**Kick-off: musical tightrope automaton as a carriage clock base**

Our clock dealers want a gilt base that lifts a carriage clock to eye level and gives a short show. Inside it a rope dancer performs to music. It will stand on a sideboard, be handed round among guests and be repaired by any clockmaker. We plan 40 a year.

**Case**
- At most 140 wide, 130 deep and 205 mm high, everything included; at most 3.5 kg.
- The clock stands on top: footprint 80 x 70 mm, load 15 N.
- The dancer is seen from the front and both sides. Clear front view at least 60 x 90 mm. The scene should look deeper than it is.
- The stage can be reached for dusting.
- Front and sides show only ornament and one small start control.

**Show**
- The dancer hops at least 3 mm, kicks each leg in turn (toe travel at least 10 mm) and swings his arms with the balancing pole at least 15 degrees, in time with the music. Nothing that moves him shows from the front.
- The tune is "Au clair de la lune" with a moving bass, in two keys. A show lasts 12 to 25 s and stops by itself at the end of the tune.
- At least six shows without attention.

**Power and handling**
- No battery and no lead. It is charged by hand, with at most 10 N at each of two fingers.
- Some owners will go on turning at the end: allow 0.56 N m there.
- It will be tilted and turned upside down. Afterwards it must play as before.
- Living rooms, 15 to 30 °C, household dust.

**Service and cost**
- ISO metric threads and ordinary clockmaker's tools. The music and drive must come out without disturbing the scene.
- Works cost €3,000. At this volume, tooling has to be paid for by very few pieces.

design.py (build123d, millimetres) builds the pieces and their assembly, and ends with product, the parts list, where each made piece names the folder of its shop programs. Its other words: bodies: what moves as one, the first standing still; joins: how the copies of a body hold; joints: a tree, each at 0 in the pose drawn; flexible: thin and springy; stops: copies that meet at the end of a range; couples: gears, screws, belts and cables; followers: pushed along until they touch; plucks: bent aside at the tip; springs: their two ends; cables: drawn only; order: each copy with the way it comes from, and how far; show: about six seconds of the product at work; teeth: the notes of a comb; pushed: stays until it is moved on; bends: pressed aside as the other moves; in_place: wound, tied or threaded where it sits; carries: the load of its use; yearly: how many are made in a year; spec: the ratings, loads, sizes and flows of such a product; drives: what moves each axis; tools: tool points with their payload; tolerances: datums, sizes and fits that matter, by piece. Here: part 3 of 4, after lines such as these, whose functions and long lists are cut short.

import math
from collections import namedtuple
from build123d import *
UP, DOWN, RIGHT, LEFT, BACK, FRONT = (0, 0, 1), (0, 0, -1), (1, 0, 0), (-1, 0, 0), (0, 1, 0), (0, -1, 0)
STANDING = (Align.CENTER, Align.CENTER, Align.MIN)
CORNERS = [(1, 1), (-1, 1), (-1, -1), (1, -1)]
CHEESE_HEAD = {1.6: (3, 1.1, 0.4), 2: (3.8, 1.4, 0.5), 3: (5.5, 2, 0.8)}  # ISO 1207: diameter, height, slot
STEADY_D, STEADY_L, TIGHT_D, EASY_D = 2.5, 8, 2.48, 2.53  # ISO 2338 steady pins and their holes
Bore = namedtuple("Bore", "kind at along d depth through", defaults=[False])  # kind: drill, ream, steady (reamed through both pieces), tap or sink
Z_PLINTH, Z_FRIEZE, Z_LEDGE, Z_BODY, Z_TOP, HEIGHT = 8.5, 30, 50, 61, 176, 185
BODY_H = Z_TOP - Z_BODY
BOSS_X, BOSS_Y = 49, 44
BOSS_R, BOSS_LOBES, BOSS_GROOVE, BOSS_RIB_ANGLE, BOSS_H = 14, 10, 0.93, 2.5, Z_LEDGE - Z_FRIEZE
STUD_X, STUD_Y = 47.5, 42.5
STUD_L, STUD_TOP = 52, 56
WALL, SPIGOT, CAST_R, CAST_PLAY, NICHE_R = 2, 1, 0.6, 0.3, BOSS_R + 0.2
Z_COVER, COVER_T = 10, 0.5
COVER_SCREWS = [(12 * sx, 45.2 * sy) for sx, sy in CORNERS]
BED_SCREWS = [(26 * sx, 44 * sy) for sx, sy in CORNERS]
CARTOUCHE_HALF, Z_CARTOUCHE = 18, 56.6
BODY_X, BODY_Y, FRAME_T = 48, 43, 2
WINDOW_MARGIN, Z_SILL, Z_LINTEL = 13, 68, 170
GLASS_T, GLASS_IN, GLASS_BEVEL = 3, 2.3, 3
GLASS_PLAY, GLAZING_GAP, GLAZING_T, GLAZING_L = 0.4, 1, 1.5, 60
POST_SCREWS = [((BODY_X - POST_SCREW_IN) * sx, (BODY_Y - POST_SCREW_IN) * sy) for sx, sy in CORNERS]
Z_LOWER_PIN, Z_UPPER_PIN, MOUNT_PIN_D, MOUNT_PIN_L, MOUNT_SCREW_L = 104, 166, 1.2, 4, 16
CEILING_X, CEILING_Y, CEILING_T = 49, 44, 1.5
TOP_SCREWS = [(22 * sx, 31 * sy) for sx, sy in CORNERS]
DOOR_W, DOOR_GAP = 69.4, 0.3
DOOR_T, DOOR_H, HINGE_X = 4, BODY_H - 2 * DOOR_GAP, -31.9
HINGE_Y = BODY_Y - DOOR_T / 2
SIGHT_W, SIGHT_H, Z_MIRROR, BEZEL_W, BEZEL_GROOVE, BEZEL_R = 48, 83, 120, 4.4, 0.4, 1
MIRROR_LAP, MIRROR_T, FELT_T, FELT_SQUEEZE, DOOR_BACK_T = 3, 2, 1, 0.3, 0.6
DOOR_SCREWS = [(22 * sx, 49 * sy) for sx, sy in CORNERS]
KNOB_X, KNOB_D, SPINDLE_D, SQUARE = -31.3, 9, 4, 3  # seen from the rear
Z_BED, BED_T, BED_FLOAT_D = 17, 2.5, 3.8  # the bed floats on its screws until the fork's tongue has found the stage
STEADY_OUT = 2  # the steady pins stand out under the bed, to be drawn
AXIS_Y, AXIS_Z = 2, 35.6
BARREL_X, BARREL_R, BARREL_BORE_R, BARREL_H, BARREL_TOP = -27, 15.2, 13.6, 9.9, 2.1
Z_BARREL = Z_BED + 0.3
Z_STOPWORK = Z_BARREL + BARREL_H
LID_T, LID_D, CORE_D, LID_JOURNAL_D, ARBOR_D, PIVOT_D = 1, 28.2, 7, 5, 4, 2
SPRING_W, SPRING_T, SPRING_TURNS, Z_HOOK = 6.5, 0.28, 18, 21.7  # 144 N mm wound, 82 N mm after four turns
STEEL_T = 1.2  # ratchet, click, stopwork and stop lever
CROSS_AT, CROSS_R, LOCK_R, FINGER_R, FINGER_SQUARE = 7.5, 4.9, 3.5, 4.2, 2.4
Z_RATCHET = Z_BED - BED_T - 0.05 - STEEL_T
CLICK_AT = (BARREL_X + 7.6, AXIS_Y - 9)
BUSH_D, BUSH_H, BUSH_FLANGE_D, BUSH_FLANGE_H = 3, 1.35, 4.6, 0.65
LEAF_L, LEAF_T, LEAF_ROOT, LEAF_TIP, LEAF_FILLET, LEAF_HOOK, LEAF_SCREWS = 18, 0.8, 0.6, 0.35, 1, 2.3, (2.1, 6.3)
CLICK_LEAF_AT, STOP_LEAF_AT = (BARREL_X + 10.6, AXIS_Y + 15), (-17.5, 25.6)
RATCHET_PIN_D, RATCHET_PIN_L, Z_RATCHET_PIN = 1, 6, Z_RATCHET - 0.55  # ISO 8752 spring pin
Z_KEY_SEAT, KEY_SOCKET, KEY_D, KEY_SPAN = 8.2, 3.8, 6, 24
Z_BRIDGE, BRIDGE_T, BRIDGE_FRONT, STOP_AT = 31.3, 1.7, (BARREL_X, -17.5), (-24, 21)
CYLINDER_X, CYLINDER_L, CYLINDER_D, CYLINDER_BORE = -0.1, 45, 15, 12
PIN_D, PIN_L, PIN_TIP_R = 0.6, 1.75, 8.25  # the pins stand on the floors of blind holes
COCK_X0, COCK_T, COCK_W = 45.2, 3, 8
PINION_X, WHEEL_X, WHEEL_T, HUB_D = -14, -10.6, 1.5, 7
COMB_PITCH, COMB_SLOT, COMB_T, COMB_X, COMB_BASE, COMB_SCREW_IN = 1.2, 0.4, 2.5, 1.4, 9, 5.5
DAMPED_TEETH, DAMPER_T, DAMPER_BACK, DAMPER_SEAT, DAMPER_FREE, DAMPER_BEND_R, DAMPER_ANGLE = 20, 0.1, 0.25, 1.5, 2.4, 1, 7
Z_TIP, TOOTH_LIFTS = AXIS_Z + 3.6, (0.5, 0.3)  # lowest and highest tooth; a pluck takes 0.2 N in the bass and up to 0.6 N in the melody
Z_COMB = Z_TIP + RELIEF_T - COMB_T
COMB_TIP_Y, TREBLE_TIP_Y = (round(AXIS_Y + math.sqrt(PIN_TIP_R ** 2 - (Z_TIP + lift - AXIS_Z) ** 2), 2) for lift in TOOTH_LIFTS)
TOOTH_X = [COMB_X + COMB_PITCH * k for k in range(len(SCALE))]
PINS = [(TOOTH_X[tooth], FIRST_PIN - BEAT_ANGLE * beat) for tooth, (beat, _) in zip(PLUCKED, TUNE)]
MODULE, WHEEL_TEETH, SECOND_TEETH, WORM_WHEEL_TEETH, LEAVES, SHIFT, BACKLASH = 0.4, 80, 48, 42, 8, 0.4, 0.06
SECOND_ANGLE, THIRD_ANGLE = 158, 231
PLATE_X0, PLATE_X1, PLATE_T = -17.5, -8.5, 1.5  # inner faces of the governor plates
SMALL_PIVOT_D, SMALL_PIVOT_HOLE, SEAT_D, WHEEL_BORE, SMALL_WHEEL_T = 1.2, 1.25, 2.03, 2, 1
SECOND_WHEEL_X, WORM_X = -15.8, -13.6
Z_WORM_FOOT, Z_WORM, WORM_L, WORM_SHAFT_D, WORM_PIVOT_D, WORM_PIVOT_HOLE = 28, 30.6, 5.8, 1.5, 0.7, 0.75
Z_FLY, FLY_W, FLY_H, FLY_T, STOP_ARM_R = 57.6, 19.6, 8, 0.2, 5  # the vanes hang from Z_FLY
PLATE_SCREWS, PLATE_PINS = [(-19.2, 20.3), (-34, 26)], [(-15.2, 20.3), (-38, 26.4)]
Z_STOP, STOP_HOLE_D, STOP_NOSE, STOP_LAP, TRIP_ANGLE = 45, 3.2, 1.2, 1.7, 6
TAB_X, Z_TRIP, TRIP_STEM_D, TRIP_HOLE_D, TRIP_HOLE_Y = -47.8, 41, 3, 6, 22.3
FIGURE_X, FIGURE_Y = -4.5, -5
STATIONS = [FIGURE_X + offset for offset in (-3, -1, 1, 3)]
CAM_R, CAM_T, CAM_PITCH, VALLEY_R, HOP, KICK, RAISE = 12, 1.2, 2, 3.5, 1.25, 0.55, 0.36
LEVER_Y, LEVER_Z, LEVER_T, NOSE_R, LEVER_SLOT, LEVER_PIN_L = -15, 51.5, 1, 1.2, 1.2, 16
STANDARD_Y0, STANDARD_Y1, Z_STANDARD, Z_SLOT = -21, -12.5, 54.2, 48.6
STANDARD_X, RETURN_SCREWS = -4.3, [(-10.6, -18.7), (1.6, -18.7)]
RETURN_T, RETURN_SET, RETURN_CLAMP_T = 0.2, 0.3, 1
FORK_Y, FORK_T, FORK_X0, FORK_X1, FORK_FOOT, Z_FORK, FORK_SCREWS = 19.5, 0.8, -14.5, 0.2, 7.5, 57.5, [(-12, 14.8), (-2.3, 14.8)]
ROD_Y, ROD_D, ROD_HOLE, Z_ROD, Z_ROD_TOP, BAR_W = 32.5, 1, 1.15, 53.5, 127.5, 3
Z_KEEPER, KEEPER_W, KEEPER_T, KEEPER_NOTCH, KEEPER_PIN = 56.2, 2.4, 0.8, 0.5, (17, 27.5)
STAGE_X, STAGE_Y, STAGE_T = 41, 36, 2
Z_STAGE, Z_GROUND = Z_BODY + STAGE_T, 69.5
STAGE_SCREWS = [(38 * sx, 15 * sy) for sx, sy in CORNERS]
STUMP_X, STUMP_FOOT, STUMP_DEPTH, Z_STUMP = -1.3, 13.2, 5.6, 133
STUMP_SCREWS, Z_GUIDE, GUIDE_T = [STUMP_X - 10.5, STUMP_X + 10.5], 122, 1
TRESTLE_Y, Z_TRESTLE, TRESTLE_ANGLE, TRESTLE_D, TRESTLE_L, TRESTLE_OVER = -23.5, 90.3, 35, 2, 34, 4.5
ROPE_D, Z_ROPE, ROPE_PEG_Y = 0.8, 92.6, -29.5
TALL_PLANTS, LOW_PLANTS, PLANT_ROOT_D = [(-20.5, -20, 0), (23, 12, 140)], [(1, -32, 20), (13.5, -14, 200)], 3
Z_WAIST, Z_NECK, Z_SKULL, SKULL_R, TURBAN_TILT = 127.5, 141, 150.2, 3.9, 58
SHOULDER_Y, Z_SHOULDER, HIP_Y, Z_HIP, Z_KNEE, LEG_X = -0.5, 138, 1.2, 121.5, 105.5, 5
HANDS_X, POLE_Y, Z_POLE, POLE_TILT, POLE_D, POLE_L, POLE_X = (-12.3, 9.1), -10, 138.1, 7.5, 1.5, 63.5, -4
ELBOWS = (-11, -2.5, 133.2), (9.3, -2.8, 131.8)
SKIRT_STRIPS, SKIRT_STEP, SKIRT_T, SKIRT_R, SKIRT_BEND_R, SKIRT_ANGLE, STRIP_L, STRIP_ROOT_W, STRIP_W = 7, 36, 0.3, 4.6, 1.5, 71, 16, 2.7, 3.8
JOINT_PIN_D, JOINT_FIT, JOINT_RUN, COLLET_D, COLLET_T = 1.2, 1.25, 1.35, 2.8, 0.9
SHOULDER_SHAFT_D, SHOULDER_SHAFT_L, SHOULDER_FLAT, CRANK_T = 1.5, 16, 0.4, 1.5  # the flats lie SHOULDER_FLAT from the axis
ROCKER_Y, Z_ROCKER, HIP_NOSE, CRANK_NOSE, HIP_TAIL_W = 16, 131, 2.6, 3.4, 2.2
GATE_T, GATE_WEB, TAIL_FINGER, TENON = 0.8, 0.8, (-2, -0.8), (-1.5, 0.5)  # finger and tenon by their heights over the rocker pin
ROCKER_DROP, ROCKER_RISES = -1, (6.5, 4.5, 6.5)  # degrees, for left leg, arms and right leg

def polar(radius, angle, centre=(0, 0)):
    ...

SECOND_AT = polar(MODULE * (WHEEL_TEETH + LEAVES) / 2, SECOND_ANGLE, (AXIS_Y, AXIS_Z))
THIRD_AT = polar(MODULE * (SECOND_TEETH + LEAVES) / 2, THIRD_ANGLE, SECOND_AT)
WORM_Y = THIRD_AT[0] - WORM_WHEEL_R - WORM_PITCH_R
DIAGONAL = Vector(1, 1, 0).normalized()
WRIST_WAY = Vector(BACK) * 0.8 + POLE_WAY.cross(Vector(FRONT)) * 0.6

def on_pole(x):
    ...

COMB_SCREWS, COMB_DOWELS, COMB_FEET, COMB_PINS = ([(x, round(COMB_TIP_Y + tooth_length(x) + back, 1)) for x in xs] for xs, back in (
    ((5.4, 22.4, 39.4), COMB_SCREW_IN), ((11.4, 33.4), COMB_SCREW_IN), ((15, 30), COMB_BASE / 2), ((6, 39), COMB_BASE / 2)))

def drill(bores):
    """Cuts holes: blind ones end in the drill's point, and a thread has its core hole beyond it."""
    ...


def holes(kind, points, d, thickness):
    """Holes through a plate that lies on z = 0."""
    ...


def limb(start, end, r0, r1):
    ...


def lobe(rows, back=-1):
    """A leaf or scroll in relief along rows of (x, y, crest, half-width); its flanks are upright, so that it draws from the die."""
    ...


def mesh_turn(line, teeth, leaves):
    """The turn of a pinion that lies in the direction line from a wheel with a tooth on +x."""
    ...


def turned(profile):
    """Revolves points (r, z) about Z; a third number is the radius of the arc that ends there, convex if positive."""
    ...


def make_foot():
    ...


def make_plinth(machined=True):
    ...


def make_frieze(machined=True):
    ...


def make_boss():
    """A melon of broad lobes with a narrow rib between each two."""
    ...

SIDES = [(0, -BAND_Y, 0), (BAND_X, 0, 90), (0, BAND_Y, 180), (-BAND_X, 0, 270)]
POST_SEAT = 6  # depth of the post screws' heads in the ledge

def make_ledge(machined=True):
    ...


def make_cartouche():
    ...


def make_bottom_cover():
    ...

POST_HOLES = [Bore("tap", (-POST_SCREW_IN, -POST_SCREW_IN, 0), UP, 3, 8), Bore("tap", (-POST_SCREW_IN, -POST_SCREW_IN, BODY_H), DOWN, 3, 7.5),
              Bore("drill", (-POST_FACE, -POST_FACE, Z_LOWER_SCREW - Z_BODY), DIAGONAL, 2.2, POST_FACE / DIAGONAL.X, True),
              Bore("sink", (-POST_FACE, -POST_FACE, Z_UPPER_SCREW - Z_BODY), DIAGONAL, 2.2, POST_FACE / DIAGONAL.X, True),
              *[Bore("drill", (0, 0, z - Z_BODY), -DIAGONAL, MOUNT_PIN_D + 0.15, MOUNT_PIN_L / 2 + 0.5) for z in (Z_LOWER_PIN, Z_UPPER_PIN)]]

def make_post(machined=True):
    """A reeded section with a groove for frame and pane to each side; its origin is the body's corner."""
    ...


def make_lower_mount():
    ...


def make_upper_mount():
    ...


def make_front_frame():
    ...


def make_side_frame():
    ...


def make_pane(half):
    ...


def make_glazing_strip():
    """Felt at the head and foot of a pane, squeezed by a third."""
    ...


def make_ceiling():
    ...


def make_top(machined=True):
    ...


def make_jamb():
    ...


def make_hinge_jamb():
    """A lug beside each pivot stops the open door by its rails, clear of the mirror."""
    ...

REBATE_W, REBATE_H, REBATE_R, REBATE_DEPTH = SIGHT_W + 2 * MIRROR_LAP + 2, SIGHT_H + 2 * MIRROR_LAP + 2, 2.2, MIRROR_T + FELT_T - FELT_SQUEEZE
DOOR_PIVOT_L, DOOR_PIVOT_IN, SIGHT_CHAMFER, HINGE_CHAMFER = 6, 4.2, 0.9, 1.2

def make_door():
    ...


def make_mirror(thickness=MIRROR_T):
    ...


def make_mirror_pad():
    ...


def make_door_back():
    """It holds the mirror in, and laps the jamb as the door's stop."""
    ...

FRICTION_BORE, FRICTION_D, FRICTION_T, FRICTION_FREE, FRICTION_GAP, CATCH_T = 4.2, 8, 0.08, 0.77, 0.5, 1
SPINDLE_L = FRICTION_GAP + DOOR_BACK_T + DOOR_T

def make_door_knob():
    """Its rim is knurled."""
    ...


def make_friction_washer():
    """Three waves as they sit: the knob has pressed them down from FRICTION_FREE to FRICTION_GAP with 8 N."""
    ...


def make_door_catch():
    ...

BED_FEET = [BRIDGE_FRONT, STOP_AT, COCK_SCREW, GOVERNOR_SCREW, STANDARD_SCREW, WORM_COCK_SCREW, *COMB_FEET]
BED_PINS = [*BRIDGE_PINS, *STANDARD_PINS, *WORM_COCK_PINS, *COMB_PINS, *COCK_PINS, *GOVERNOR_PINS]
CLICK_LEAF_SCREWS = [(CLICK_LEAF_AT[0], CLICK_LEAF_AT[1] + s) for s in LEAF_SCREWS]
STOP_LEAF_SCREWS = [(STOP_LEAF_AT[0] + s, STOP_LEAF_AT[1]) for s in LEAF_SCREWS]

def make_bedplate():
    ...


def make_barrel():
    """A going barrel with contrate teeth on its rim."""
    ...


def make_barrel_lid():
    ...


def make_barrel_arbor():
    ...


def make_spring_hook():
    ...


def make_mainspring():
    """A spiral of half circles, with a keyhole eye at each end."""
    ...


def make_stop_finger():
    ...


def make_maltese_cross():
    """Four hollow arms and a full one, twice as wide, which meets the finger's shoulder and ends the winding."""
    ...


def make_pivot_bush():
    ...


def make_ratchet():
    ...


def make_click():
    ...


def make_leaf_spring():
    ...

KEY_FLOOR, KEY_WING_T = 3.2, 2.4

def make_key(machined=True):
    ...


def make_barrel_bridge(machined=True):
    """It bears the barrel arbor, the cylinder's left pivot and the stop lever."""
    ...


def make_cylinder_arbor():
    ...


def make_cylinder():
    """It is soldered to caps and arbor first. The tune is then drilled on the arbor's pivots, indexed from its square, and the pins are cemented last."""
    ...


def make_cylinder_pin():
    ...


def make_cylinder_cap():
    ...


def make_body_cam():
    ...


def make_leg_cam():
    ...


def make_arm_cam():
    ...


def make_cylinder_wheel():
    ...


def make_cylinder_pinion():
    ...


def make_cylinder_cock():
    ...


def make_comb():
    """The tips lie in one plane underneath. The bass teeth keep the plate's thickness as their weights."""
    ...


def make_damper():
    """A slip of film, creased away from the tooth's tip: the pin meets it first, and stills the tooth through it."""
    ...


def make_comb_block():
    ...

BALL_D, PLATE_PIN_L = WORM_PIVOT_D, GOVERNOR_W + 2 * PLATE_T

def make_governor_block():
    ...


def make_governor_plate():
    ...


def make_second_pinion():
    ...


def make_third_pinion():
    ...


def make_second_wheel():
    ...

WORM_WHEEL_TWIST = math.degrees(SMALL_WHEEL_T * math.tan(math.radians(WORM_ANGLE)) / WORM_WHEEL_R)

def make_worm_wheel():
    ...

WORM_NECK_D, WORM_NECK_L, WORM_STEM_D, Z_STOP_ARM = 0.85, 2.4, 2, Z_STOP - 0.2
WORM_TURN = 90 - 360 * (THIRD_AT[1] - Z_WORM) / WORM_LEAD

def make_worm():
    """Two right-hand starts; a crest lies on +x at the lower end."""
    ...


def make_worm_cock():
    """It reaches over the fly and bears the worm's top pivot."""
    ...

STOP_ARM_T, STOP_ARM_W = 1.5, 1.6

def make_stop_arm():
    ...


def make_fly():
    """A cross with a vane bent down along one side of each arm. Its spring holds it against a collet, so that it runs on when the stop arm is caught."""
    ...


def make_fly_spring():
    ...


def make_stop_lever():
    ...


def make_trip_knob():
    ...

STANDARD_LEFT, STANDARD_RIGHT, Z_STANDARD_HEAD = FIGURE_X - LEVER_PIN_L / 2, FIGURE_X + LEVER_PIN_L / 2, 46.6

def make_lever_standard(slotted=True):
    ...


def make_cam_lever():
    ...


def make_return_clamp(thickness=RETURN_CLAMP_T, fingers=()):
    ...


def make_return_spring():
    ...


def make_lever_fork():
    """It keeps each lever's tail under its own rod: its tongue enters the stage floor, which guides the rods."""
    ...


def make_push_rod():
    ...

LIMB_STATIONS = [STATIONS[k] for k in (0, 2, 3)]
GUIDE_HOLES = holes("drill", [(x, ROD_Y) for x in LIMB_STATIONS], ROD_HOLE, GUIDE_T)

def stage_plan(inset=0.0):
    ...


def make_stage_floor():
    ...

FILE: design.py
STUMP_ROWS = [(66, -1.2, 8.7), (83, -1.4, 8.4), (100, -1, 8.8), (116, -1.2, 8.6), (Z_STUMP, -1.6, 8)]  # height, middle, half-width
BRANCHES = [((3.5, 102.5), (18, 120), 2.2, 1.7), ((4, 80), (14.5, 94), 2.6, 2.1), ((-7, 95.5), (-12.5, 104), 1.9, 1.5)]
BARK = [[(-5, 71, 5.4, 0.9), (-4.2, 85, 5.8, 1.2), (-5.2, 100, 5.4, 1.1), (-4.4, 118, 5.7, 0.8)], [(3.4, 71, 5.3, 0.9), (2.4, 90, 5.7, 1.2), (2.9, 108, 5.3, 1.1), (2.2, 129, 5.6, 0.8)], [(-0.6, 97, 6, 0.7), (-1.4, 106, 6.2, 1.1), (-0.9, 116, 6, 0.7)]]
STUMP_STEP_X, STUMP_BORE_X, STUMP_BORE, STUMP_WINDOW = 0.4, -1.9, (13.2, 6), 48
STUMP_HOLES = [*[Bore("tap", (x, 0, 0), UP, 2, 4, True) for x in STUMP_SCREWS], Bore("drill", (0, -STUMP_DEPTH, Z_ROPE - Z_STAGE), BACK, 1, 2.8, True)]


def make_stump(machined=True):
    with BuildPart() as stump:
        for z, x, half in STUMP_ROWS:
            with BuildSketch(Plane.XY.offset(z - Z_STAGE)):
                with Locations((x, 0)):
                    Ellipse(half, STUMP_DEPTH)
        loft()
        with BuildSketch():  # foot under the ground
            with Locations((STUMP_X, 0)):
                SlotOverall(2 * STUMP_FOOT + 1, 2 * STUMP_DEPTH + 0.4)
        extrude(amount=4)
        add([limb((a[0], 0, a[1] - Z_STAGE), (b[0], 0, b[1] - Z_STAGE), r0, r1) for a, b, r0, r1 in BRANCHES])
        add([Pos(0, 0, -Z_STAGE) * (Plane.XZ * lobe(rows, 2)) for rows in BARK])
        with Locations((STUMP_STEP_X, 0, Z_GUIDE - Z_STAGE)):
            Box(20, 20, 20, align=(Align.MAX, Align.CENTER, Align.MIN), mode=Mode.SUBTRACT)
        with BuildSketch():
            with Locations((STUMP_BORE_X, 0)):
                SlotOverall(*STUMP_BORE)
        extrude(amount=Z_GUIDE - Z_STAGE, mode=Mode.SUBTRACT)
        with BuildSketch(Plane.XZ):  # open toward the mirror
            with Locations((STUMP_BORE_X, (Z_GUIDE - Z_STAGE) / 2 + 1)):
                SlotOverall(STUMP_WINDOW, STUMP_BORE[0] - STUMP_BORE[1] + 0.8, rotation=90)
        extrude(amount=-2 * STUMP_DEPTH, mode=Mode.SUBTRACT)
        if machined:
            drill(STUMP_HOLES)
    return stump.part


def make_rod_guide():
    with BuildPart() as guide:
        with BuildSketch():
            with Locations((STUMP_X, ROD_Y)):
                Ellipse(8.4, STUMP_DEPTH - 0.1)
            with Locations((STUMP_STEP_X - 0.05, ROD_Y)):
                Rectangle(20, 20, align=(Align.MAX, Align.CENTER), mode=Mode.INTERSECT)
            with Locations((STATIONS[1], ROD_Y)):
                Rectangle(LEVER_T + 0.25, BAR_W + 0.25, mode=Mode.SUBTRACT)
        extrude(amount=GUIDE_T)
        drill(GUIDE_HOLES)
    return guide.part


GROUND_H = Z_GROUND - Z_STAGE
TRESTLE_WAYS = [Vector(side * math.sin(math.radians(TRESTLE_ANGLE)), 0, math.cos(math.radians(TRESTLE_ANGLE))) for side in (1, -1)]
TRESTLE_FEET = [Vector(0, TRESTLE_Y + side * TRESTLE_D / 2, Z_TRESTLE) - way * (TRESTLE_L - TRESTLE_OVER) for way, side in zip(TRESTLE_WAYS, (1, -1))]
MOUNDS = [(-27, -8, 10, 1.2), (-8, -8, 11, 1.5), (27, -20, 9, 1), (8, 10, 11, 1.6), (-22, 18, 11, 1.8), (31, 25, 7, 1.2), (-31, -27, 6, 0.8)]  # x, y, radius, rise
LITTER = [(-12, -30, 20), (-7, -27, 130), (-4.5, -32, 60), (5.5, -29, 35), (9, -32, 150), (7, -22, 100), (13, -30, 50), (-19, -31, 165), (20, -31, 10), (-6, -22, 25)]  # x, y, direction


def make_ground():
    plants = [(x, y) for x, y, _ in TALL_PLANTS + LOW_PLANTS]
    with BuildPart() as ground:
        with BuildSketch():
            Polygon(*stage_plan(), align=None)
        extrude(amount=GROUND_H)
        chamfer(ground.edges().group_by(Axis.Z)[-1], 1.5)
        for x, y, radius, rise in MOUNDS:
            with Locations((x, y, GROUND_H - 0.1)):
                add(turned_mound(radius, rise))
        add([limb((x, y, GROUND_H - 0.3), (*polar(4.5, turn, (x, y)), GROUND_H + 1.5), 0.9, 0.4) for x, y, turn in LITTER])
        with BuildSketch():  # hollow underneath, with sockets for plants and trestle
            Polygon(*stage_plan(1.2), align=None)
            with Locations(*plants, (0, ROPE_PEG_Y)):
                Circle(3, mode=Mode.SUBTRACT)
            with Locations(*[(foot.X * 0.92, foot.Y) for foot in TRESTLE_FEET]):
                Circle(4, mode=Mode.SUBTRACT)
        extrude(amount=GROUND_H - 2, mode=Mode.SUBTRACT)
        with Locations((STUMP_X, STAGE_Y, 0)):
            Box(2 * STUMP_FOOT + 2, 6, GROUND_H - 2, align=STANDING, mode=Mode.SUBTRACT)
        with BuildSketch():
            with Locations((STUMP_ROWS[0][1], ROD_Y)):
                Ellipse(9.2, STUMP_DEPTH + 0.6)
                Rectangle(18.4, 10, align=(Align.CENTER, Align.MIN))
        extrude(amount=GROUND_H + 3, mode=Mode.SUBTRACT)
        add([limb((x, y, GROUND_H - 3), (x, y, GROUND_H + 3), PLANT_ROOT_D / 2 + 0.1, PLANT_ROOT_D / 2 + 0.1) for x, y in plants], mode=Mode.SUBTRACT)
        add([limb(foot - (0, 0, Z_STAGE), foot + way * 9 - (0, 0, Z_STAGE), TRESTLE_D / 2 + 0.1, TRESTLE_D / 2 + 0.1) for foot, way in zip(TRESTLE_FEET, TRESTLE_WAYS)], mode=Mode.SUBTRACT)
        add(limb((0, ROPE_PEG_Y, 0), (0, ROPE_PEG_Y, GROUND_H + 1), 0.6, 0.6), mode=Mode.SUBTRACT)
    return ground.part


def turned_mound(radius, rise):
    ball = (radius ** 2 + rise ** 2) / (2 * rise)
    arc = Edge.make_three_point_arc((radius, 0, 0), (radius / 2, 0, rise - ball + math.sqrt(ball ** 2 - radius ** 2 / 4)), (0, 0, rise))
    return Solid.revolve(Face(Wire([arc, Edge.make_line((0, 0, rise), (0, 0, 0)), Edge.make_line((0, 0, 0), (radius, 0, 0))])), 360, Axis.Z)


def make_plant(stems):
    """Grass stems (direction, spread, height) from one root, each with side shoots and a seed head."""
    with BuildPart() as plant:
        Cylinder(PLANT_ROOT_D / 2, 3.6, align=STANDING)
        for turn, spread, height in stems:
            root, tip = Vector(*polar(0.95, turn), 3), Vector(*polar(spread, turn), height + 3)
            stem = Edge.make_three_point_arc(root, (*polar(0.65 + 0.32 * spread, turn), 0.55 * height + 3), tip)
            add(Solid.sweep(Face(Wire.make_circle(0.35, Plane(root, z_dir=stem % 0))), stem))
            add(limb(tip - (stem % 1) * 0.9, tip + (stem % 1) * 1.8, 0.55, 0.32))
            for t, swing in ((0.5, 70), (0.74, -65)):
                add(limb(stem @ t, stem @ t + Vector(*polar(0.1 * height + 0.8, turn + swing), 0.12 * height + 0.8), 0.31, 0.31))
    return plant.part


def make_tall_plant():
    return make_plant([(185, 6.5, 27), (10, 5, 25), (100, 3, 21), (240, 6, 13), (305, 6, 16)])


def make_low_plant():
    return make_plant([(170, 3.5, 14), (0, 3.5, 12), (60, 2.5, 16), (120, 4, 8)])


def make_trestle_pole():
    with BuildPart() as pole:
        Cylinder(TRESTLE_D / 2, TRESTLE_L, align=STANDING)
    return pole.part


# ---------------------------------------------------------------- figure

CHEST_Y = -2.4  # inner face of the torso's front
HIP_AT, SHOULDER_AT = (FIGURE_Y + HIP_Y, Z_HIP), (FIGURE_Y + SHOULDER_Y, Z_SHOULDER)
CARRIER_HOLES = [*holes("drill", [(y, z - Z_ROD) for y, z in (HIP_AT, (ROCKER_Y, Z_ROCKER))], JOINT_FIT, LEVER_T), *holes("drill", [(SHOULDER_AT[0], Z_SHOULDER - Z_ROD)], SHOULDER_SHAFT_D + 0.1, LEVER_T)]
JOINT_HOLE = holes("drill", [(0, 0)], JOINT_RUN, LEVER_T)
GATE_Y, SHOULDER_X = ROD_Y + BAR_W / 2, 5.8
CRANK_X = STATIONS[2] - CRANK_T / 2
SHOULDER_FLATS = [(-SHOULDER_SHAFT_L / 2, -SHOULDER_X), (CRANK_X - FIGURE_X, SHOULDER_SHAFT_L / 2)]


def make_carrier():
    """Lift bar, arm and body plate in one."""
    front, back, bar = FIGURE_Y + CHEST_Y + 0.05, FIGURE_Y + 3, ROD_Y - BAR_W / 2
    outline = [(bar, Z_ROD), (bar + BAR_W, Z_ROD), (bar + BAR_W, Z_ROCKER + 2), (back - 1, Z_ROCKER + 2), (back - 1, Z_SHOULDER + 2), (front, Z_SHOULDER + 2), (front, Z_WAIST - 2),
               (front + 1.6, Z_HIP - 2), (back + 0.2, Z_HIP - 2), (back + 0.2, Z_ROCKER - 2), (bar - 3, Z_ROCKER - 2), (bar, Z_ROCKER - 5)]
    with BuildPart() as carrier:
        with BuildSketch():
            Polygon(*[(y, z - Z_ROD) for y, z in outline], align=None)
            with Locations((bar, Z_KEEPER + KEEPER_T / 2 - Z_ROD)):
                Rectangle(2 * KEEPER_NOTCH, KEEPER_T + 0.1, mode=Mode.SUBTRACT)
            with Locations((GATE_Y, Z_ROCKER + TENON[0] - Z_ROD)):
                Rectangle(2 * GATE_T, TENON[1] - TENON[0], align=(Align.CENTER, Align.MIN))
        extrude(amount=LEVER_T)
        drill(CARRIER_HOLES)
    return carrier.part


def make_keeper():
    """It keeps the figure facing forward, and in its stump while the case is tilted for winding."""
    with BuildPart() as keeper:
        with BuildSketch():
            with Locations((STATIONS[1], KEEPER_PIN[1])):
                Rectangle(KEEPER_W, ROD_Y + BAR_W / 2 - KEEPER_PIN[1], align=(Align.CENTER, Align.MIN))
            with Locations(((STATIONS[1] + KEEPER_PIN[0]) / 2, KEEPER_PIN[1])):
                SlotCenterToCenter(KEEPER_PIN[0] - STATIONS[1], KEEPER_W)
            with Locations(KEEPER_PIN):
                RectangleRounded(6, 5, 1)
            with Locations((KEEPER_PIN[0] + 2, KEEPER_PIN[1])):
                SlotCenterToCenter(5, STEADY_D + 0.2, mode=Mode.SUBTRACT)
            with Locations((STATIONS[1], ROD_Y - BAR_W / 2 + KEEPER_NOTCH - 0.05)):
                Rectangle(LEVER_T + 0.1, BAR_W, align=(Align.CENTER, Align.MIN), mode=Mode.SUBTRACT)
        extrude(amount=KEEPER_T)
    return keeper.part

def make_rocker(front, nose):
    """The rod lifts its weighted tail, and its nose goes down; the limb's rest is set by bending the tail. A finger on the tail runs in the gate."""
    rod, seat, heel, end = ROD_Y - ROCKER_Y, Z_ROD_TOP - Z_ROCKER, GATE_Y - ROCKER_Y - 0.5, GATE_Y - ROCKER_Y + GATE_T + 0.7
    with BuildPart() as rocker:
        with BuildSketch():
            Polygon((0, -0.9), (rod - 7, -0.9), (rod - 4, seat), (heel, seat), (heel, TAIL_FINGER[0]), (end, TAIL_FINGER[0]), (end, TAIL_FINGER[1]), (heel, TAIL_FINGER[1]),
                    (heel, 1.6), (rod - 6, 1.6), (0, 0.9), *front, align=None)
            Circle(1.8)
            with Locations(nose):
                Circle(0.6)
        extrude(amount=LEVER_T)
        drill(JOINT_HOLE)
    return rocker.part


def make_leg_rocker():
    y, z = HIP_AT[0] + HIP_NOSE - ROCKER_Y, Z_HIP + 0.6 - Z_ROCKER
    return make_rocker([(y - 0.6, 0.6), (y - 0.6, z), (y + 0.6, z), (y + 0.7, -0.8)], (y, z))


def make_arm_rocker():
    y, z = SHOULDER_AT[0] + CRANK_NOSE - ROCKER_Y, Z_SHOULDER + 0.6 - Z_ROCKER
    return make_rocker([(y + 7, 0.9), (y + 3.6, z + 2), (y - 0.6, z + 2), (y - 0.6, z), (y + 0.6, z), (y + 0.6, z + 0.8), (y + 2.7, z + 0.8), (y + 6.2, -0.6)], (y, z))


def make_rocker_gate():
    """A window for each rocker's finger keeps its tail over its rod, and stops it both ways while the case is turned over for winding."""
    def edge(height, angle):
        return round(height / math.cos(math.radians(angle)) + (GATE_Y + GATE_T - ROCKER_Y) * math.tan(math.radians(angle)), 2)

    sill, lintels = edge(TAIL_FINGER[0], ROCKER_DROP), [edge(TAIL_FINGER[1], rise) for rise in ROCKER_RISES]
    with BuildPart() as gate:
        with BuildSketch():
            with Locations((FIGURE_X, sill - GATE_WEB)):
                RectangleRounded(STATIONS[3] - STATIONS[0] + LEVER_SLOT + 2 * GATE_WEB, max(lintels) - sill + 2 * GATE_WEB, GATE_WEB, align=(Align.CENTER, Align.MIN))
            for x, lintel in zip(LIMB_STATIONS, lintels):
                with Locations((x, sill)):
                    Rectangle(LEVER_SLOT, lintel - sill, align=(Align.CENTER, Align.MIN), mode=Mode.SUBTRACT)
            with Locations((STATIONS[1], sum(TENON) / 2)):
                Rectangle(LEVER_T + 0.1, TENON[1] - TENON[0] + 0.1, mode=Mode.SUBTRACT)
        extrude(amount=GATE_T)
    return gate.part


def flatted(play):
    """The section of the shoulder shaft at a flat, with play all round."""
    with BuildSketch(mode=Mode.PRIVATE) as section:
        Circle(SHOULDER_SHAFT_D / 2 + play)
        with Locations((0, SHOULDER_FLAT + play)):
            Rectangle(SHOULDER_SHAFT_D, SHOULDER_SHAFT_D, align=(Align.CENTER, Align.MIN), mode=Mode.SUBTRACT)
    return section.sketch


def make_arm_crank():
    bore = flatted(0.04)
    with BuildPart() as crank:
        with BuildSketch():
            Polygon((0, 0), (0, -1.5), (CRANK_NOSE + 1.2, -1), (CRANK_NOSE + 1.2, 0), align=None)
            Circle(1.7)
            add(bore, mode=Mode.SUBTRACT)
        extrude(amount=CRANK_T)
    return crank.part


COLLET_PROFILE = [(JOINT_FIT / 2, 0), (COLLET_D / 2, 0), (COLLET_D / 2, COLLET_T), (JOINT_FIT / 2, COLLET_T)]


def make_shoulder_shaft():
    """Its flats clock crank and sleeves, and the crank seats where the long one ends."""
    with BuildPart() as shaft:
        Cylinder(SHOULDER_SHAFT_D / 2, SHOULDER_SHAFT_L)
        for start, end in SHOULDER_FLATS:
            with Locations((0, SHOULDER_FLAT, start)):
                Box(SHOULDER_SHAFT_D, SHOULDER_SHAFT_D, end - start, align=(Align.CENTER, Align.MIN, Align.MIN), mode=Mode.SUBTRACT)
    return shaft.part


def make_collet():
    with BuildPart() as collet:
        turned(COLLET_PROFILE)
    return collet.part


TORSO_ROWS = [(Z_WAIST + 1, 10.2, 7.4), (132.5, 10.5, 7.9), (136.5, 11.3, 8.2), (139.4, 11.2, 7.4), (Z_NECK, 7.4, 5.4)]  # height, width, depth
NECK_PEG_D, SHAFT_WAY = 1.8, SHOULDER_SHAFT_D / 2 + 0.15


def make_torso():
    with BuildPart() as torso:
        for z, width, depth in TORSO_ROWS:
            with BuildSketch(Plane.XY.offset(z - Z_WAIST)):
                RectangleRounded(width, depth, 0.4 * depth)
        loft()
        with BuildSketch():
            RectangleRounded(11, 8.2, 3.2)
        extrude(amount=1.6)
        with Locations((0, 0, Z_NECK - Z_WAIST - 0.5)):
            Cylinder(NECK_PEG_D / 2, 3.5, align=STANDING)
        for x, width, y, z0, z1 in ((0, 7.5, CHEST_Y, Z_WAIST, 134), (0.25, 3.6, CHEST_Y, Z_WAIST, Z_SHOULDER + 2.05), (0.25, 3.6, 1.7, Z_WAIST, Z_NECK + 1),
                                    (0, 14, SHOULDER_Y - SHAFT_WAY, Z_SHOULDER - SHAFT_WAY, Z_SHOULDER + SHAFT_WAY)):
            with Locations((x, y, z0 - Z_WAIST)):  # open back
                Box(width, 10, z1 - z0, align=(Align.CENTER, Align.MIN, Align.MIN), mode=Mode.SUBTRACT)
    return torso.part


HEAD_PROFILE = [(0, -5.5), (1.9, -4.4, 2.2), (*polar(SKULL_R, -25), 14), (0, SKULL_R, SKULL_R)]


def make_head():
    skull = Z_SKULL - Z_NECK
    with BuildPart() as egg:
        turned(HEAD_PROFILE)
    with BuildPart() as head:
        with Locations(Location((0, 0, skull), (-26, 0, 0))):
            add(egg.part)
        Cylinder(1.75, 6, align=STANDING)
        add(limb((0, -3.95, skull - 1.8), (0, -3.55, skull + 0.4), 0.75, 0.4))
        with Locations((-1.55, -4.3, skull - 0.2), (1.55, -4.3, skull - 0.2)):
            Sphere(1.05, mode=Mode.SUBTRACT)
        with Locations((0, -3.95, skull - 3.1)):
            Box(1.6, 0.9, 0.35, mode=Mode.SUBTRACT)
        Cylinder(NECK_PEG_D / 2 + 0.1, 3.2, align=STANDING, mode=Mode.SUBTRACT)
    return head.part


def make_turban():
    """Two rolls round a cap; its origin is the middle of the skull."""
    with BuildPart() as turban:
        with Locations(Location((0, 0, 0), (-TURBAN_TILT, 0, 0))):
            with Locations((0, 0, 0.1)):
                Torus(4, 1.35)
            with Locations(Location((0, 0, 1.7), (0, 6, 0))):
                Torus(3.7, 1.3)
            Sphere(SKULL_R + 0.85, arc_size1=0, align=STANDING)
            Cylinder(SKULL_R + 0.05, 3, align=(Align.CENTER, Align.CENTER, Align.MAX), mode=Mode.SUBTRACT)
            Sphere(SKULL_R + 0.05, arc_size1=0, align=STANDING, mode=Mode.SUBTRACT)
        with Locations((0, 0, -3)):
            Cylinder(2.3, 6, align=(Align.CENTER, Align.CENTER, Align.MAX), mode=Mode.SUBTRACT)
    return turban.part


HAND_R, WRIST_PEG_D = 1.7, 1.2


def make_sleeve(side):
    """Upper arm and forearm about the middle of the shoulder shaft; side 0 is at the left."""
    sign, origin = 2 * side - 1, Vector(0, SHOULDER_Y, Z_SHOULDER)
    shoulder, elbow = Vector(sign * (SHOULDER_X + 1.1), 0, 0), Vector(ELBOWS[side]) - origin
    cuff = on_pole(HANDS_X[side]) + WRIST_WAY * (HAND_R + 0.05) - origin
    wrist, bore = cuff + WRIST_WAY * 1.9, Plane.YZ * flatted(0.06)
    with BuildPart() as sleeve:
        add([limb(shoulder, elbow, 1.8, 1.65), limb(elbow, wrist, 1.6, 1.3), limb(cuff, wrist, 1.3, 1.3)])
        for centre, radius in ((shoulder, 2), (elbow, 1.8), (wrist, 1.42)):
            with Locations(centre):
                Sphere(radius)
        Box(2 * SHOULDER_X, 10, 10, mode=Mode.SUBTRACT)
        extrude(bore, SHOULDER_SHAFT_L / 2 + 0.1, dir=(sign, 0, 0), mode=Mode.SUBTRACT)
        add(limb(cuff - WRIST_WAY, cuff + WRIST_WAY * 1.8, WRIST_PEG_D / 2 + 0.08, WRIST_PEG_D / 2 + 0.08), mode=Mode.SUBTRACT)
    return sleeve.part


def make_left_sleeve():
    return make_sleeve(0)


def make_right_sleeve():
    return make_sleeve(1)


def make_hand():
    """A fist round the pole, which lies along x."""
    with BuildPart() as hand:
        Cylinder(HAND_R, 3.2, rotation=(0, 90, 0))
        fillet(hand.edges().filter_by(GeomType.CIRCLE), 0.7)
        with Locations(*[Location((x, 0, -0.35), (0, 90, 0)) for x in (-0.65, 0, 0.65)]):
            Torus(HAND_R - 0.2, 0.3)
        Cylinder(WRIST_PEG_D / 2, HAND_R + 1.6, align=STANDING)
        Cylinder(POLE_D / 2 + 0.08, 4, rotation=(0, 90, 0), mode=Mode.SUBTRACT)
    return hand.part


def make_balance_pole():
    with BuildPart() as pole:
        Cylinder(POLE_D / 2, POLE_L)
    return pole.part


THIGH_ROWS = [(Z_KNEE, LEG_X, 2), (Z_KNEE + 1.6, LEG_X, 2.6), (112, 4.8, 2.8), (117.5, 4.5, 2.55), (Z_HIP - 0.6, 3.7, 1.5)]  # height, middle, radius
HIP_X, KNEE_PEG_D = 5, 1.8


def make_breeches(sign):
    """One thigh with its hub and the tail that the rocker presses; the hub reaches in to the carrier."""
    inner = STATIONS[1] - FIGURE_X + sign * (LEVER_T / 2 + 0.1)
    with BuildPart() as thigh:
        for z, x, radius in THIGH_ROWS:
            with BuildSketch(Plane.XY.offset(z - Z_HIP)):
                with Locations((sign * x, -HIP_Y * min((Z_HIP - z) / 4, 1))):
                    Circle(radius)
        loft()
        add(limb((inner, 0, 0), (sign * HIP_X, 0, 0), 1.7, 1.7))
        with Locations((sign * 3, 0, 0)):
            Box(HIP_TAIL_W, HIP_NOSE + 2.2, 1.1, align=(Align.CENTER, Align.MIN, Align.MAX))
        add([limb((-8, 0, 0), (8, 0, 0), 0.7, 0.7), limb((sign * HIP_X, 0, 0), (sign * 9, 0, 0), 1.65, 1.65),
             limb((sign * LEG_X, -HIP_Y, Z_KNEE - Z_HIP), (sign * LEG_X, -HIP_Y, Z_KNEE - Z_HIP + 3.2), KNEE_PEG_D / 2 + 0.1, KNEE_PEG_D / 2 + 0.1)], mode=Mode.SUBTRACT)
    return thigh.part


def make_left_breeches():
    return make_breeches(-1)


def make_right_breeches():
    return make_breeches(1)


def make_shank():
    """Calf and slipper, with the toe toward -y."""
    with BuildPart() as shank:
        for z, radius in ((-11.3, 0.95), (-8.5, 1), (-5.5, 1.25), (-3, 1.45), (0, 1.4)):
            with BuildSketch(Plane.XY.offset(z)):
                Circle(radius)
        loft()
        for y, z, width, height in ((1.3, -11.3, 0.55, 0.5), (0.4, -11.2, 1.15, 1.1), (-1.6, -11.5, 1.15, 0.95), (-3.8, -12.4, 0.95, 0.6), (-5.8, -13.2, 0.4, 0.35)):
            with BuildSketch(Plane.XZ.offset(-y)):
                with Locations((0, z)):
                    Ellipse(width, height)
        loft()
        Cylinder(KNEE_PEG_D / 2, 3, align=STANDING)
    return shank.part


STRIP_TURNS = [-90 + SKIRT_STEP * (k - SKIRT_STRIPS // 2) for k in range(SKIRT_STRIPS)]


def skirt_yoke():
    """The flat waist of the skirt, open behind for the carrier."""
    rim = [polar(side * STRIP_ROOT_W / 2, turn + 90, polar(SKIRT_R, turn)) for turn in STRIP_TURNS for side in (-1, 1)]
    x = STATIONS[1] - FIGURE_X
    return [*rim, (x + 0.7, rim[-1][1]), (x + 0.7, CHEST_Y - 0.1), (x - 0.7, CHEST_Y - 0.1), (x - 0.7, rim[-1][1])]


def make_skirt():
    centre = (SKIRT_R, -SKIRT_BEND_R)
    with BuildPart() as strip:
        with BuildSketch(Plane.YZ.offset(SKIRT_R)):
            Rectangle(STRIP_ROOT_W, SKIRT_T, align=(Align.CENTER, Align.MIN))
        revolve(axis=Axis((centre[0], 0, centre[1]), BACK), revolution_arc=SKIRT_ANGLE)
        x, z = polar(SKIRT_BEND_R, 90 - SKIRT_ANGLE, centre)
        with BuildSketch(Plane((x, 0, z)).rotated((0, SKIRT_ANGLE, 0))):
            Polygon((0, -STRIP_ROOT_W / 2), (STRIP_L, -STRIP_W / 2), (STRIP_L, STRIP_W / 2), (0, STRIP_ROOT_W / 2), align=None)
        extrude(amount=SKIRT_T)
    with BuildPart() as skirt:
        with BuildSketch():
            Polygon(*skirt_yoke(), align=None)
        extrude(amount=SKIRT_T, dir=UP)
        with Locations(*[Rot(0, 0, turn) for turn in STRIP_TURNS]):
            add(strip.part)
    return skirt.part


# ---------------------------------------------------------------- bought parts

def make_screw(d, length, sunk=False):
    """ISO 1207 cheese head, or ISO 2009 countersunk; slotted."""
    head, high, slot = CHEESE_HEAD[d]
    top = [(d / 2, d / 2 - head / 2 - 0.3), (head / 2, -0.3), (head / 2, 0), (0, 0)] if sunk else [(d / 2, 0), (head / 2, 0), (head / 2, high - 0.2), (head / 2 - 0.2, high), (0, high)]
    with BuildPart() as screw:
        turned([(0, -length), (d / 2 - 0.2, -length), (d / 2, 0.2 - length), *top])
        with Locations((0, 0, top[-1][1])):
            Box(slot, head + 1, 0.9 * high, mode=Mode.SUBTRACT)
    return screw.part


def make_dowel(d, length):
    with BuildPart() as dowel:
        Cylinder(d / 2, length, align=STANDING)
        chamfer(dowel.edges().filter_by(GeomType.CIRCLE), d / 10)
    return dowel.part


def make_spring_pin(d, length):
    """ISO 8752, as fitted."""
    with BuildPart() as pin:
        Cylinder(d / 2, length)
        chamfer(pin.edges().filter_by(GeomType.CIRCLE), d / 10)
        Cylinder(0.3 * d, length, mode=Mode.SUBTRACT)
        Box(0.12 * d, d, length, align=(Align.CENTER, Align.MAX, Align.CENTER), mode=Mode.SUBTRACT)
    return pin.part


def make_washer(bore, d, thickness):
    with BuildPart() as washer:
        turned([(bore / 2, 0), (d / 2, 0), (d / 2, thickness), (bore / 2, thickness)])
    return washer.part


def make_nut(d, across_flats, height):
    with BuildPart() as nut:
        with BuildSketch():
            RegularPolygon(across_flats / 2, 6, major_radius=False)
            Circle(d / 2, mode=Mode.SUBTRACT)
        extrude(amount=height)
    return nut.part


def make_stud():
    with BuildPart() as stud:
        Cylinder(1.5, STUD_L, align=(Align.CENTER, Align.CENTER, Align.MAX))
    return stud.part


def make_ball():
    with BuildPart() as ball:
        Sphere(BALL_D / 2)
    return ball.part


# ---------------------------------------------------------------- places

def facing(point, way):
    return Plane(point, z_dir=way).location


def across(x, y, z, turn=0):
    """A piece whose z runs along the cylinder."""
    return Plane((x, y, z), x_dir=BACK, z_dir=RIGHT).location * Rot(0, 0, turn)


POSTS = [Location((BODY_X * sx, BODY_Y * sy, Z_BODY), (0, 0, 90 * k)) for k, (sx, sy) in enumerate(CORNERS)]
FACES = [Location((x, y, Z_BODY), (0, 0, turn)) * Rot(90, 0, 0) for x, y, turn in ((0, -BODY_Y, 0), (BODY_X, 0, 90), (-BODY_X, 0, 270))]
JAMBS = [Plane((side * (BODY_X - WINDOW_MARGIN), BODY_Y, Z_BODY + BODY_H / 2), x_dir=(0, 0, -side), z_dir=FRONT).location for side in (1, -1)]
DOOR = Plane((0, BODY_Y - DOOR_T, Z_MIRROR), x_dir=LEFT, z_dir=BACK).location
BED, BARREL, FIGURE = Pos(0, 0, Z_BED), Pos(BARREL_X, AXIS_Y), Pos(FIGURE_X, FIGURE_Y)
Z_UNDER_BED, Z_BUSH = Z_BED - BED_T, BUSH_H + BUSH_FLANGE_H
SCREWS = {  # thread, length, and where each bears
    "Post screw": (3, 12, [facing((x, y, Z_LEDGE + POST_SEAT), DOWN) for x, y in POST_SCREWS]),
    "Ceiling screw": (3, 8, [Pos(x, y, Z_TOP + CEILING_T) for x, y in POST_SCREWS]),
    "Top screw": (2, 5, [facing((x, y, Z_TOP), DOWN) for x, y in TOP_SCREWS]),
    "Lower mount screw": (2, MOUNT_SCREW_L, [post * facing(POST_HOLES[2].at, -DIAGONAL) for post in POSTS]),
    "Upper mount screw": (2, MOUNT_SCREW_L, [post * facing(POST_HOLES[3].at, -DIAGONAL) for post in POSTS]),
    "Door screw": (1.6, 2.5, [DOOR * Pos(x, y, DOOR_T + DOOR_BACK_T) for x, y in DOOR_SCREWS]),
    "Catch screw": (1.6, 4, [DOOR * facing((KNOB_X, 0, -CATCH_T - 0.3), DOWN)]),
    "Cover screw": (2, 5, [facing((x, y, Z_COVER), DOWN) for x, y in COVER_SCREWS]),
    "Bed screw": (3, 8, [facing((x, y, Z_UNDER_BED), DOWN) for x, y in BED_SCREWS]),
    "Foot screw": (3, 6, [facing((x, y, Z_UNDER_BED), DOWN) for x, y in BED_FEET]),
    "Click screw": (2, 4, [facing((*CLICK_AT, Z_UNDER_BED - Z_BUSH), DOWN)]),
    "Cross screw": (2, 4, [BARREL * Pos(-CROSS_AT, 0, Z_STOPWORK + Z_BUSH)]),
    "Stop lever screw": (2, 6, [Pos(*STOP_AT, Z_STOP + Z_BUSH)]),
    "Leaf screw": (2, 3, [*[facing((x, y, Z_UNDER_BED - LEAF_T), DOWN) for x, y in CLICK_LEAF_SCREWS], *[Pos(x, y, Z_STOP + LEAF_T) for x, y in STOP_LEAF_SCREWS]]),
    "Key screw": (1.6, 6, [BARREL * facing((0, 0, Z_KEY_SEAT - KEY_FLOOR), DOWN)]),
    "Comb screw": (3, 8, [Pos(x, y, Z_COMB + COMB_T) for x, y in COMB_SCREWS]),
    "Plate screw": (2, 5, [facing((x, y, z), way) for x, way in ((PLATE_X0 - PLATE_T, LEFT), (PLATE_X1 + PLATE_T, RIGHT)) for y, z in PLATE_SCREWS]),
    "Return screw": (2, 5, [Pos(x, y, Z_STANDARD + RETURN_T + RETURN_CLAMP_T) for x, y in RETURN_SCREWS]),
    "Fork screw": (2, 3, [Pos(x, y, Z_BED + FORK_T) for x, y in FORK_SCREWS]),
    "Stage screw": (2, 4, [facing((x, y, Z_BODY - WALL), DOWN) for x, y in STAGE_SCREWS]),
    "Stump screw": (2, 5, [facing((x, ROD_Y, Z_BODY), DOWN) for x in STUMP_SCREWS])}


def copies(places, piece):
    return [place * piece for place in places]


def screws(name):
    d, length, places = SCREWS[name]
    return copies(places, make_screw(d, length, sunk=name == "Upper mount screw"))


if __name__ == "__main__":
    assembly = Compound(children=[
        Pos(0, 0, Z_PLINTH) * make_plinth(),  # Plinth-1
        *copies([Pos(STUD_X * sx, STUD_Y * sy) for sx, sy in CORNERS], make_foot()),  # Foot
        *copies([Pos(STUD_X * sx, STUD_Y * sy, STUD_TOP) for sx, sy in CORNERS], make_stud()),  # Corner stud
        Pos(0, 0, Z_FRIEZE) * make_frieze(),  # Frieze-1
        *copies([Location((BOSS_X * sx, BOSS_Y * sy, Z_FRIEZE + BOSS_H / 2), (0, 0, 9 * sx * sy)) for sx, sy in CORNERS], make_boss()),  # Melon boss
        Pos(0, 0, Z_LEDGE) * make_ledge(),  # Ledge-1
        *copies([Location((x, y, Z_CARTOUCHE), (0, 0, turn)) * Rot(90, 0, 0) for x, y, turn in SIDES], make_cartouche()),  # Cartouche
        Pos(0, 0, Z_COVER) * make_bottom_cover(),  # Bottom cover-1
        *copies(POSTS, make_post()),  # Post
        *copies(POSTS, make_lower_mount()),  # Lower mount
        *copies(POSTS, make_upper_mount()),  # Upper mount
        *copies([post * facing(DIAGONAL * -MOUNT_PIN_L / 2 + (0, 0, z - Z_BODY), DIAGONAL) for z in (Z_LOWER_PIN, Z_UPPER_PIN) for post in POSTS], make_dowel(MOUNT_PIN_D, MOUNT_PIN_L)),  # Mount pin
        FACES[0] * Pos(0, 0, -FRAME_T) * make_front_frame(),  # Front frame-1
        *copies([face * Pos(0, 0, -FRAME_T) for face in FACES[1:]], make_side_frame()),  # Side frame
        FACES[0] * Pos(0, BODY_H / 2, -GLASS_IN - GLASS_T) * make_pane(BODY_X),  # Front pane-1
        *copies([face * Pos(0, BODY_H / 2, -GLASS_IN - GLASS_T) for face in FACES[1:]], make_pane(BODY_Y)),  # Side pane
        *copies([face * Location((0, z, -GLASS_IN - GLASS_T / 2), (-90, 0, 0)) for z in (0, BODY_H - GLAZING_T) for face in FACES], make_glazing_strip()),  # Glazing strip
        Pos(0, 0, Z_TOP) * make_ceiling(),  # Ceiling-1
        Pos(0, 0, Z_TOP) * make_top(),  # Top-1
        JAMBS[0] * make_jamb(),  # Jamb-1
        JAMBS[1] * make_hinge_jamb(),  # Hinge jamb-1
        DOOR * make_door(),  # Door-1
        DOOR * Pos(0, 0, DOOR_T - REBATE_DEPTH) * make_mirror(),  # Mirror-1
        DOOR * Pos(0, 0, DOOR_T - FELT_T) * make_mirror_pad(),  # Mirror pad-1
        DOOR * Pos(0, 0, DOOR_T) * make_door_back(),  # Door back-1
        *copies([Pos(HINGE_X, HINGE_Y, z) for z in (Z_BODY + DOOR_GAP + DOOR_PIVOT_IN - DOOR_PIVOT_L, Z_TOP - DOOR_GAP - DOOR_PIVOT_IN)], make_dowel(2, DOOR_PIVOT_L)),  # Door pivot
        Pos(HINGE_X, HINGE_Y, Z_BODY) * make_washer(2.2, 4.5, DOOR_GAP),  # Door washer-1
        DOOR * Pos(KNOB_X, 0, DOOR_T + DOOR_BACK_T) * make_friction_washer(),  # Friction washer-1
        DOOR * Pos(KNOB_X, 0, SPINDLE_L) * make_door_knob(),  # Door knob-1
        DOOR * Pos(KNOB_X, 0, -CATCH_T) * make_door_catch(),  # Door catch-1
        DOOR * Pos(KNOB_X, 0, -CATCH_T - 0.3) * make_washer(1.7, 4, 0.3),  # Catch washer-1
        Pos(0, 0, Z_UNDER_BED) * make_bedplate(),  # Bedplate-1
        *copies([Pos(x, y, Z_UNDER_BED - STEADY_OUT) for x, y in BED_PINS], make_dowel(STEADY_D, STEADY_L)),  # Steady pin
        BARREL * Pos(0, 0, Z_BARREL) * make_barrel(),  # Barrel-1
        BARREL * Pos(0, 0, Z_BARREL) * make_barrel_lid(),  # Barrel lid-1
        BARREL * BED * make_barrel_arbor(),  # Barrel arbor-1
        BARREL * Pos(0, 0, Z_HOOK) * make_mainspring(),  # Mainspring-1
        *copies([BARREL * facing((x, 0, Z_HOOK), way) for x, way in ((CORE_D / 2, RIGHT), (BARREL_BORE_R - 0.06, LEFT))], make_spring_hook()),  # Spring hook
        BARREL * Pos(0, 0, Z_STOPWORK + 0.05) * make_stop_finger(),  # Stop finger-1
        BARREL * Pos(-CROSS_AT, 0, Z_STOPWORK + 0.05) * make_maltese_cross(),  # Maltese cross-1
        *copies([BARREL * Pos(-CROSS_AT, 0, Z_STOPWORK), facing((*CLICK_AT, Z_UNDER_BED), DOWN), Pos(*STOP_AT, Z_STOP)], make_pivot_bush()),  # Pivot bush
        BARREL * Pos(0, 0, Z_RATCHET) * make_ratchet(),  # Ratchet-1
        across(BARREL_X, AXIS_Y, Z_RATCHET_PIN) * make_spring_pin(RATCHET_PIN_D, RATCHET_PIN_L),  # Ratchet pin-1
        Pos(*CLICK_AT, Z_RATCHET) * make_click(),  # Click-1
        *copies([Plane((*CLICK_LEAF_AT, Z_UNDER_BED), x_dir=FRONT, z_dir=DOWN).location, Location((*STOP_LEAF_AT, Z_STOP), (0, 0, 180))], make_leaf_spring()),  # Leaf spring
        BARREL * Pos(0, 0, Z_KEY_SEAT) * make_key(),  # Key-1
        BED * make_barrel_bridge(),  # Barrel bridge-1
        across(0, AXIS_Y, AXIS_Z) * make_cylinder_arbor(),  # Cylinder arbor-1
        across(CYLINDER_X, AXIS_Y, AXIS_Z) * make_cylinder(),  # Cylinder-1
        *copies([across(CYLINDER_X, AXIS_Y, AXIS_Z), facing((CYLINDER_X + CYLINDER_L, AXIS_Y, AXIS_Z), LEFT)], make_cylinder_cap()),  # Cylinder cap
        *copies([facing((x, *polar(PIN_TIP_R, angle, (AXIS_Y, AXIS_Z))), (0, *polar(-1, angle))) for x, angle in PINS], make_cylinder_pin()),  # Cylinder pin
        *copies([across(STATIONS[0] - CAM_T / 2, AXIS_Y, AXIS_Z), across(STATIONS[3] - CAM_T / 2, AXIS_Y, AXIS_Z, 90)], make_leg_cam()),  # Leg cam
        across(STATIONS[1] - CAM_T / 2, AXIS_Y, AXIS_Z) * make_body_cam(),  # Body cam-1
        across(STATIONS[2] - CAM_T / 2, AXIS_Y, AXIS_Z) * make_arm_cam(),  # Arm cam-1
        *copies([across(x + CAM_T / 2, AXIS_Y, AXIS_Z) for x in STATIONS], make_washer(4.3, 9, CAM_PITCH - CAM_T)),  # Cam washer
        across(WHEEL_X, AXIS_Y, AXIS_Z) * make_cylinder_wheel(),  # Cylinder wheel-1
        across(PINION_X, AXIS_Y, AXIS_Z) * make_cylinder_pinion(),  # Cylinder pinion-1
        across(PINION_X - 2, AXIS_Y, AXIS_Z) * make_nut(2.5, 5, 2),  # Arbor nut-1
        Pos(COCK_X0, AXIS_Y, Z_BED) * make_cylinder_cock(),  # Cylinder cock-1
        BED * make_comb_block(),  # Comb block-1
        Pos(0, 0, Z_COMB) * make_comb(),  # Comb-1
        *copies([Pos(x, COMB_TIP_Y + DAMPER_BACK + DAMPER_FREE, Z_TIP - DAMPER_T) for x in TOOTH_X[:DAMPED_TEETH]], make_damper()),  # Damper
        *copies([Pos(x, y, Z_COMB + COMB_T - STEADY_L) for x, y in COMB_DOWELS], make_dowel(STEADY_D, STEADY_L)),  # Comb dowel
        BED * make_governor_block(),  # Governor block-1
        *copies([across(x, 0, Z_BED) for x in (PLATE_X0 - PLATE_T, PLATE_X1)], make_governor_plate()),  # Governor plate
        *copies([across(PLATE_X0 - PLATE_T, y, z) for y, z in PLATE_PINS], make_dowel(STEADY_D, PLATE_PIN_L)),  # Plate pin
        across(0, *SECOND_AT, mesh_turn(SECOND_ANGLE, WHEEL_TEETH, LEAVES)) * make_second_pinion(),  # Second pinion-1
        across(SECOND_WHEEL_X, *SECOND_AT) * make_second_wheel(),  # Second wheel-1
        across(0, *THIRD_AT, mesh_turn(THIRD_ANGLE, SECOND_TEETH, LEAVES)) * make_third_pinion(),  # Third pinion-1
        across(WORM_X - SMALL_WHEEL_T / 2, *THIRD_AT, 180 / WORM_WHEEL_TEETH - WORM_WHEEL_TWIST / 2) * make_worm_wheel(),  # Worm wheel-1
        Location((WORM_X, WORM_Y, Z_WORM), (0, 0, WORM_TURN)) * make_worm(),  # Worm-1
        Pos(WORM_X, WORM_Y, Z_WORM_FOOT - BALL_D / 2) * make_ball(),  # End stone-1
        BED * make_worm_cock(),  # Worm cock-1
        Pos(WORM_X, WORM_Y, Z_STOP_ARM) * make_stop_arm(),  # Stop arm-1
        Pos(WORM_X, WORM_Y, Z_STOP_ARM + STOP_ARM_T) * make_fly_spring(),  # Fly spring-1
        Pos(WORM_X, WORM_Y, Z_FLY - FLY_T) * make_fly(),  # Fly-1
        Pos(*STOP_AT, Z_STOP + 0.05) * make_stop_lever(),  # Stop lever-1
        across(TAB_X + STEEL_T, STOP_AT[1], Z_TRIP) * make_nut(2, 4, 1.6),  # Trip nut-1
        facing((TAB_X, STOP_AT[1], Z_TRIP), LEFT) * make_trip_knob(),  # Trip knob-1
        BED * make_lever_standard(),  # Lever standard-1

        across(STANDARD_LEFT, LEVER_Y, LEVER_Z) * make_dowel(STEADY_D, LEVER_PIN_L),  # Lever pin-1
        *copies([across(x - LEVER_T / 2, LEVER_Y, LEVER_Z) for x in STATIONS], make_cam_lever()),  # Cam lever
        Pos(0, 0, Z_STANDARD) * make_return_spring(),  # Return spring-1
        Pos(0, 0, Z_STANDARD + RETURN_T) * make_return_clamp(),  # Return clamp-1
        Pos(0, FORK_Y, Z_BED) * make_lever_fork(),  # Lever fork-1
        *copies([Pos(x, ROD_Y, Z_ROD) for x in LIMB_STATIONS], make_push_rod()),  # Push rod
        Pos(0, 0, Z_BODY) * make_stage_floor(),  # Stage floor-1
        Pos(0, ROD_Y, Z_STAGE) * make_stump(),  # Stump-1
        Pos(0, 0, Z_GUIDE) * make_rod_guide(),  # Rod guide-1
        Pos(0, 0, Z_STAGE) * make_ground(),  # Ground-1
        *copies([Location((x, y, Z_GROUND - 3), (0, 0, turn)) for x, y, turn in TALL_PLANTS], make_tall_plant()),  # Tall plant
        *copies([Location((x, y, Z_GROUND - 3), (0, 0, turn)) for x, y, turn in LOW_PLANTS], make_low_plant()),  # Low plant
        *copies([facing(foot, way) for foot, way in zip(TRESTLE_FEET, TRESTLE_WAYS)], make_trestle_pole()),  # Trestle pole
        across(STATIONS[1] - LEVER_T / 2, 0, Z_ROD) * make_carrier(),  # Carrier-1
        Pos(0, 0, Z_KEEPER) * make_keeper(),  # Keeper-1
        Pos(*KEEPER_PIN, Z_STAGE - STEADY_L) * make_dowel(STEADY_D, STEADY_L),  # Keeper pin-1
        across(FIGURE_X - 5, ROCKER_Y, Z_ROCKER) * make_dowel(JOINT_PIN_D, 10),  # Rocker pin-1
        across(FIGURE_X - 6, *HIP_AT) * make_dowel(JOINT_PIN_D, 12),  # Hip pin-1
        across(FIGURE_X, *SHOULDER_AT) * make_shoulder_shaft(),  # Shoulder shaft-1
        *copies([across(STATIONS[k] - LEVER_T / 2, ROCKER_Y, Z_ROCKER) for k in (0, 3)], make_leg_rocker()),  # Leg rocker
        across(STATIONS[2] - LEVER_T / 2, ROCKER_Y, Z_ROCKER) * make_arm_rocker(),  # Arm rocker-1
        Location((0, GATE_Y + GATE_T, Z_ROCKER), (90, 0, 0)) * make_rocker_gate(),  # Rocker gate-1
        across(CRANK_X, *SHOULDER_AT) * make_arm_crank(),  # Arm crank-1
        *copies([*[across(FIGURE_X + x - COLLET_T / 2, ROCKER_Y, Z_ROCKER) for x in (-4, -2, 0, 2, 4)], *[across(FIGURE_X + x - COLLET_T / 2, *HIP_AT) for x in (-5.5, 5.5)],
                 Pos(WORM_X, WORM_Y, Z_FLY)], make_collet()),  # Collet
        FIGURE * Pos(0, 0, Z_WAIST) * make_torso(),  # Torso-1
        FIGURE * Pos(0, 0, Z_WAIST - SKIRT_T) * make_skirt(),  # Skirt-1
        FIGURE * Pos(0, 0, Z_NECK) * make_head(),  # Head-1
        FIGURE * Pos(0, 0, Z_SKULL) * make_turban(),  # Turban-1
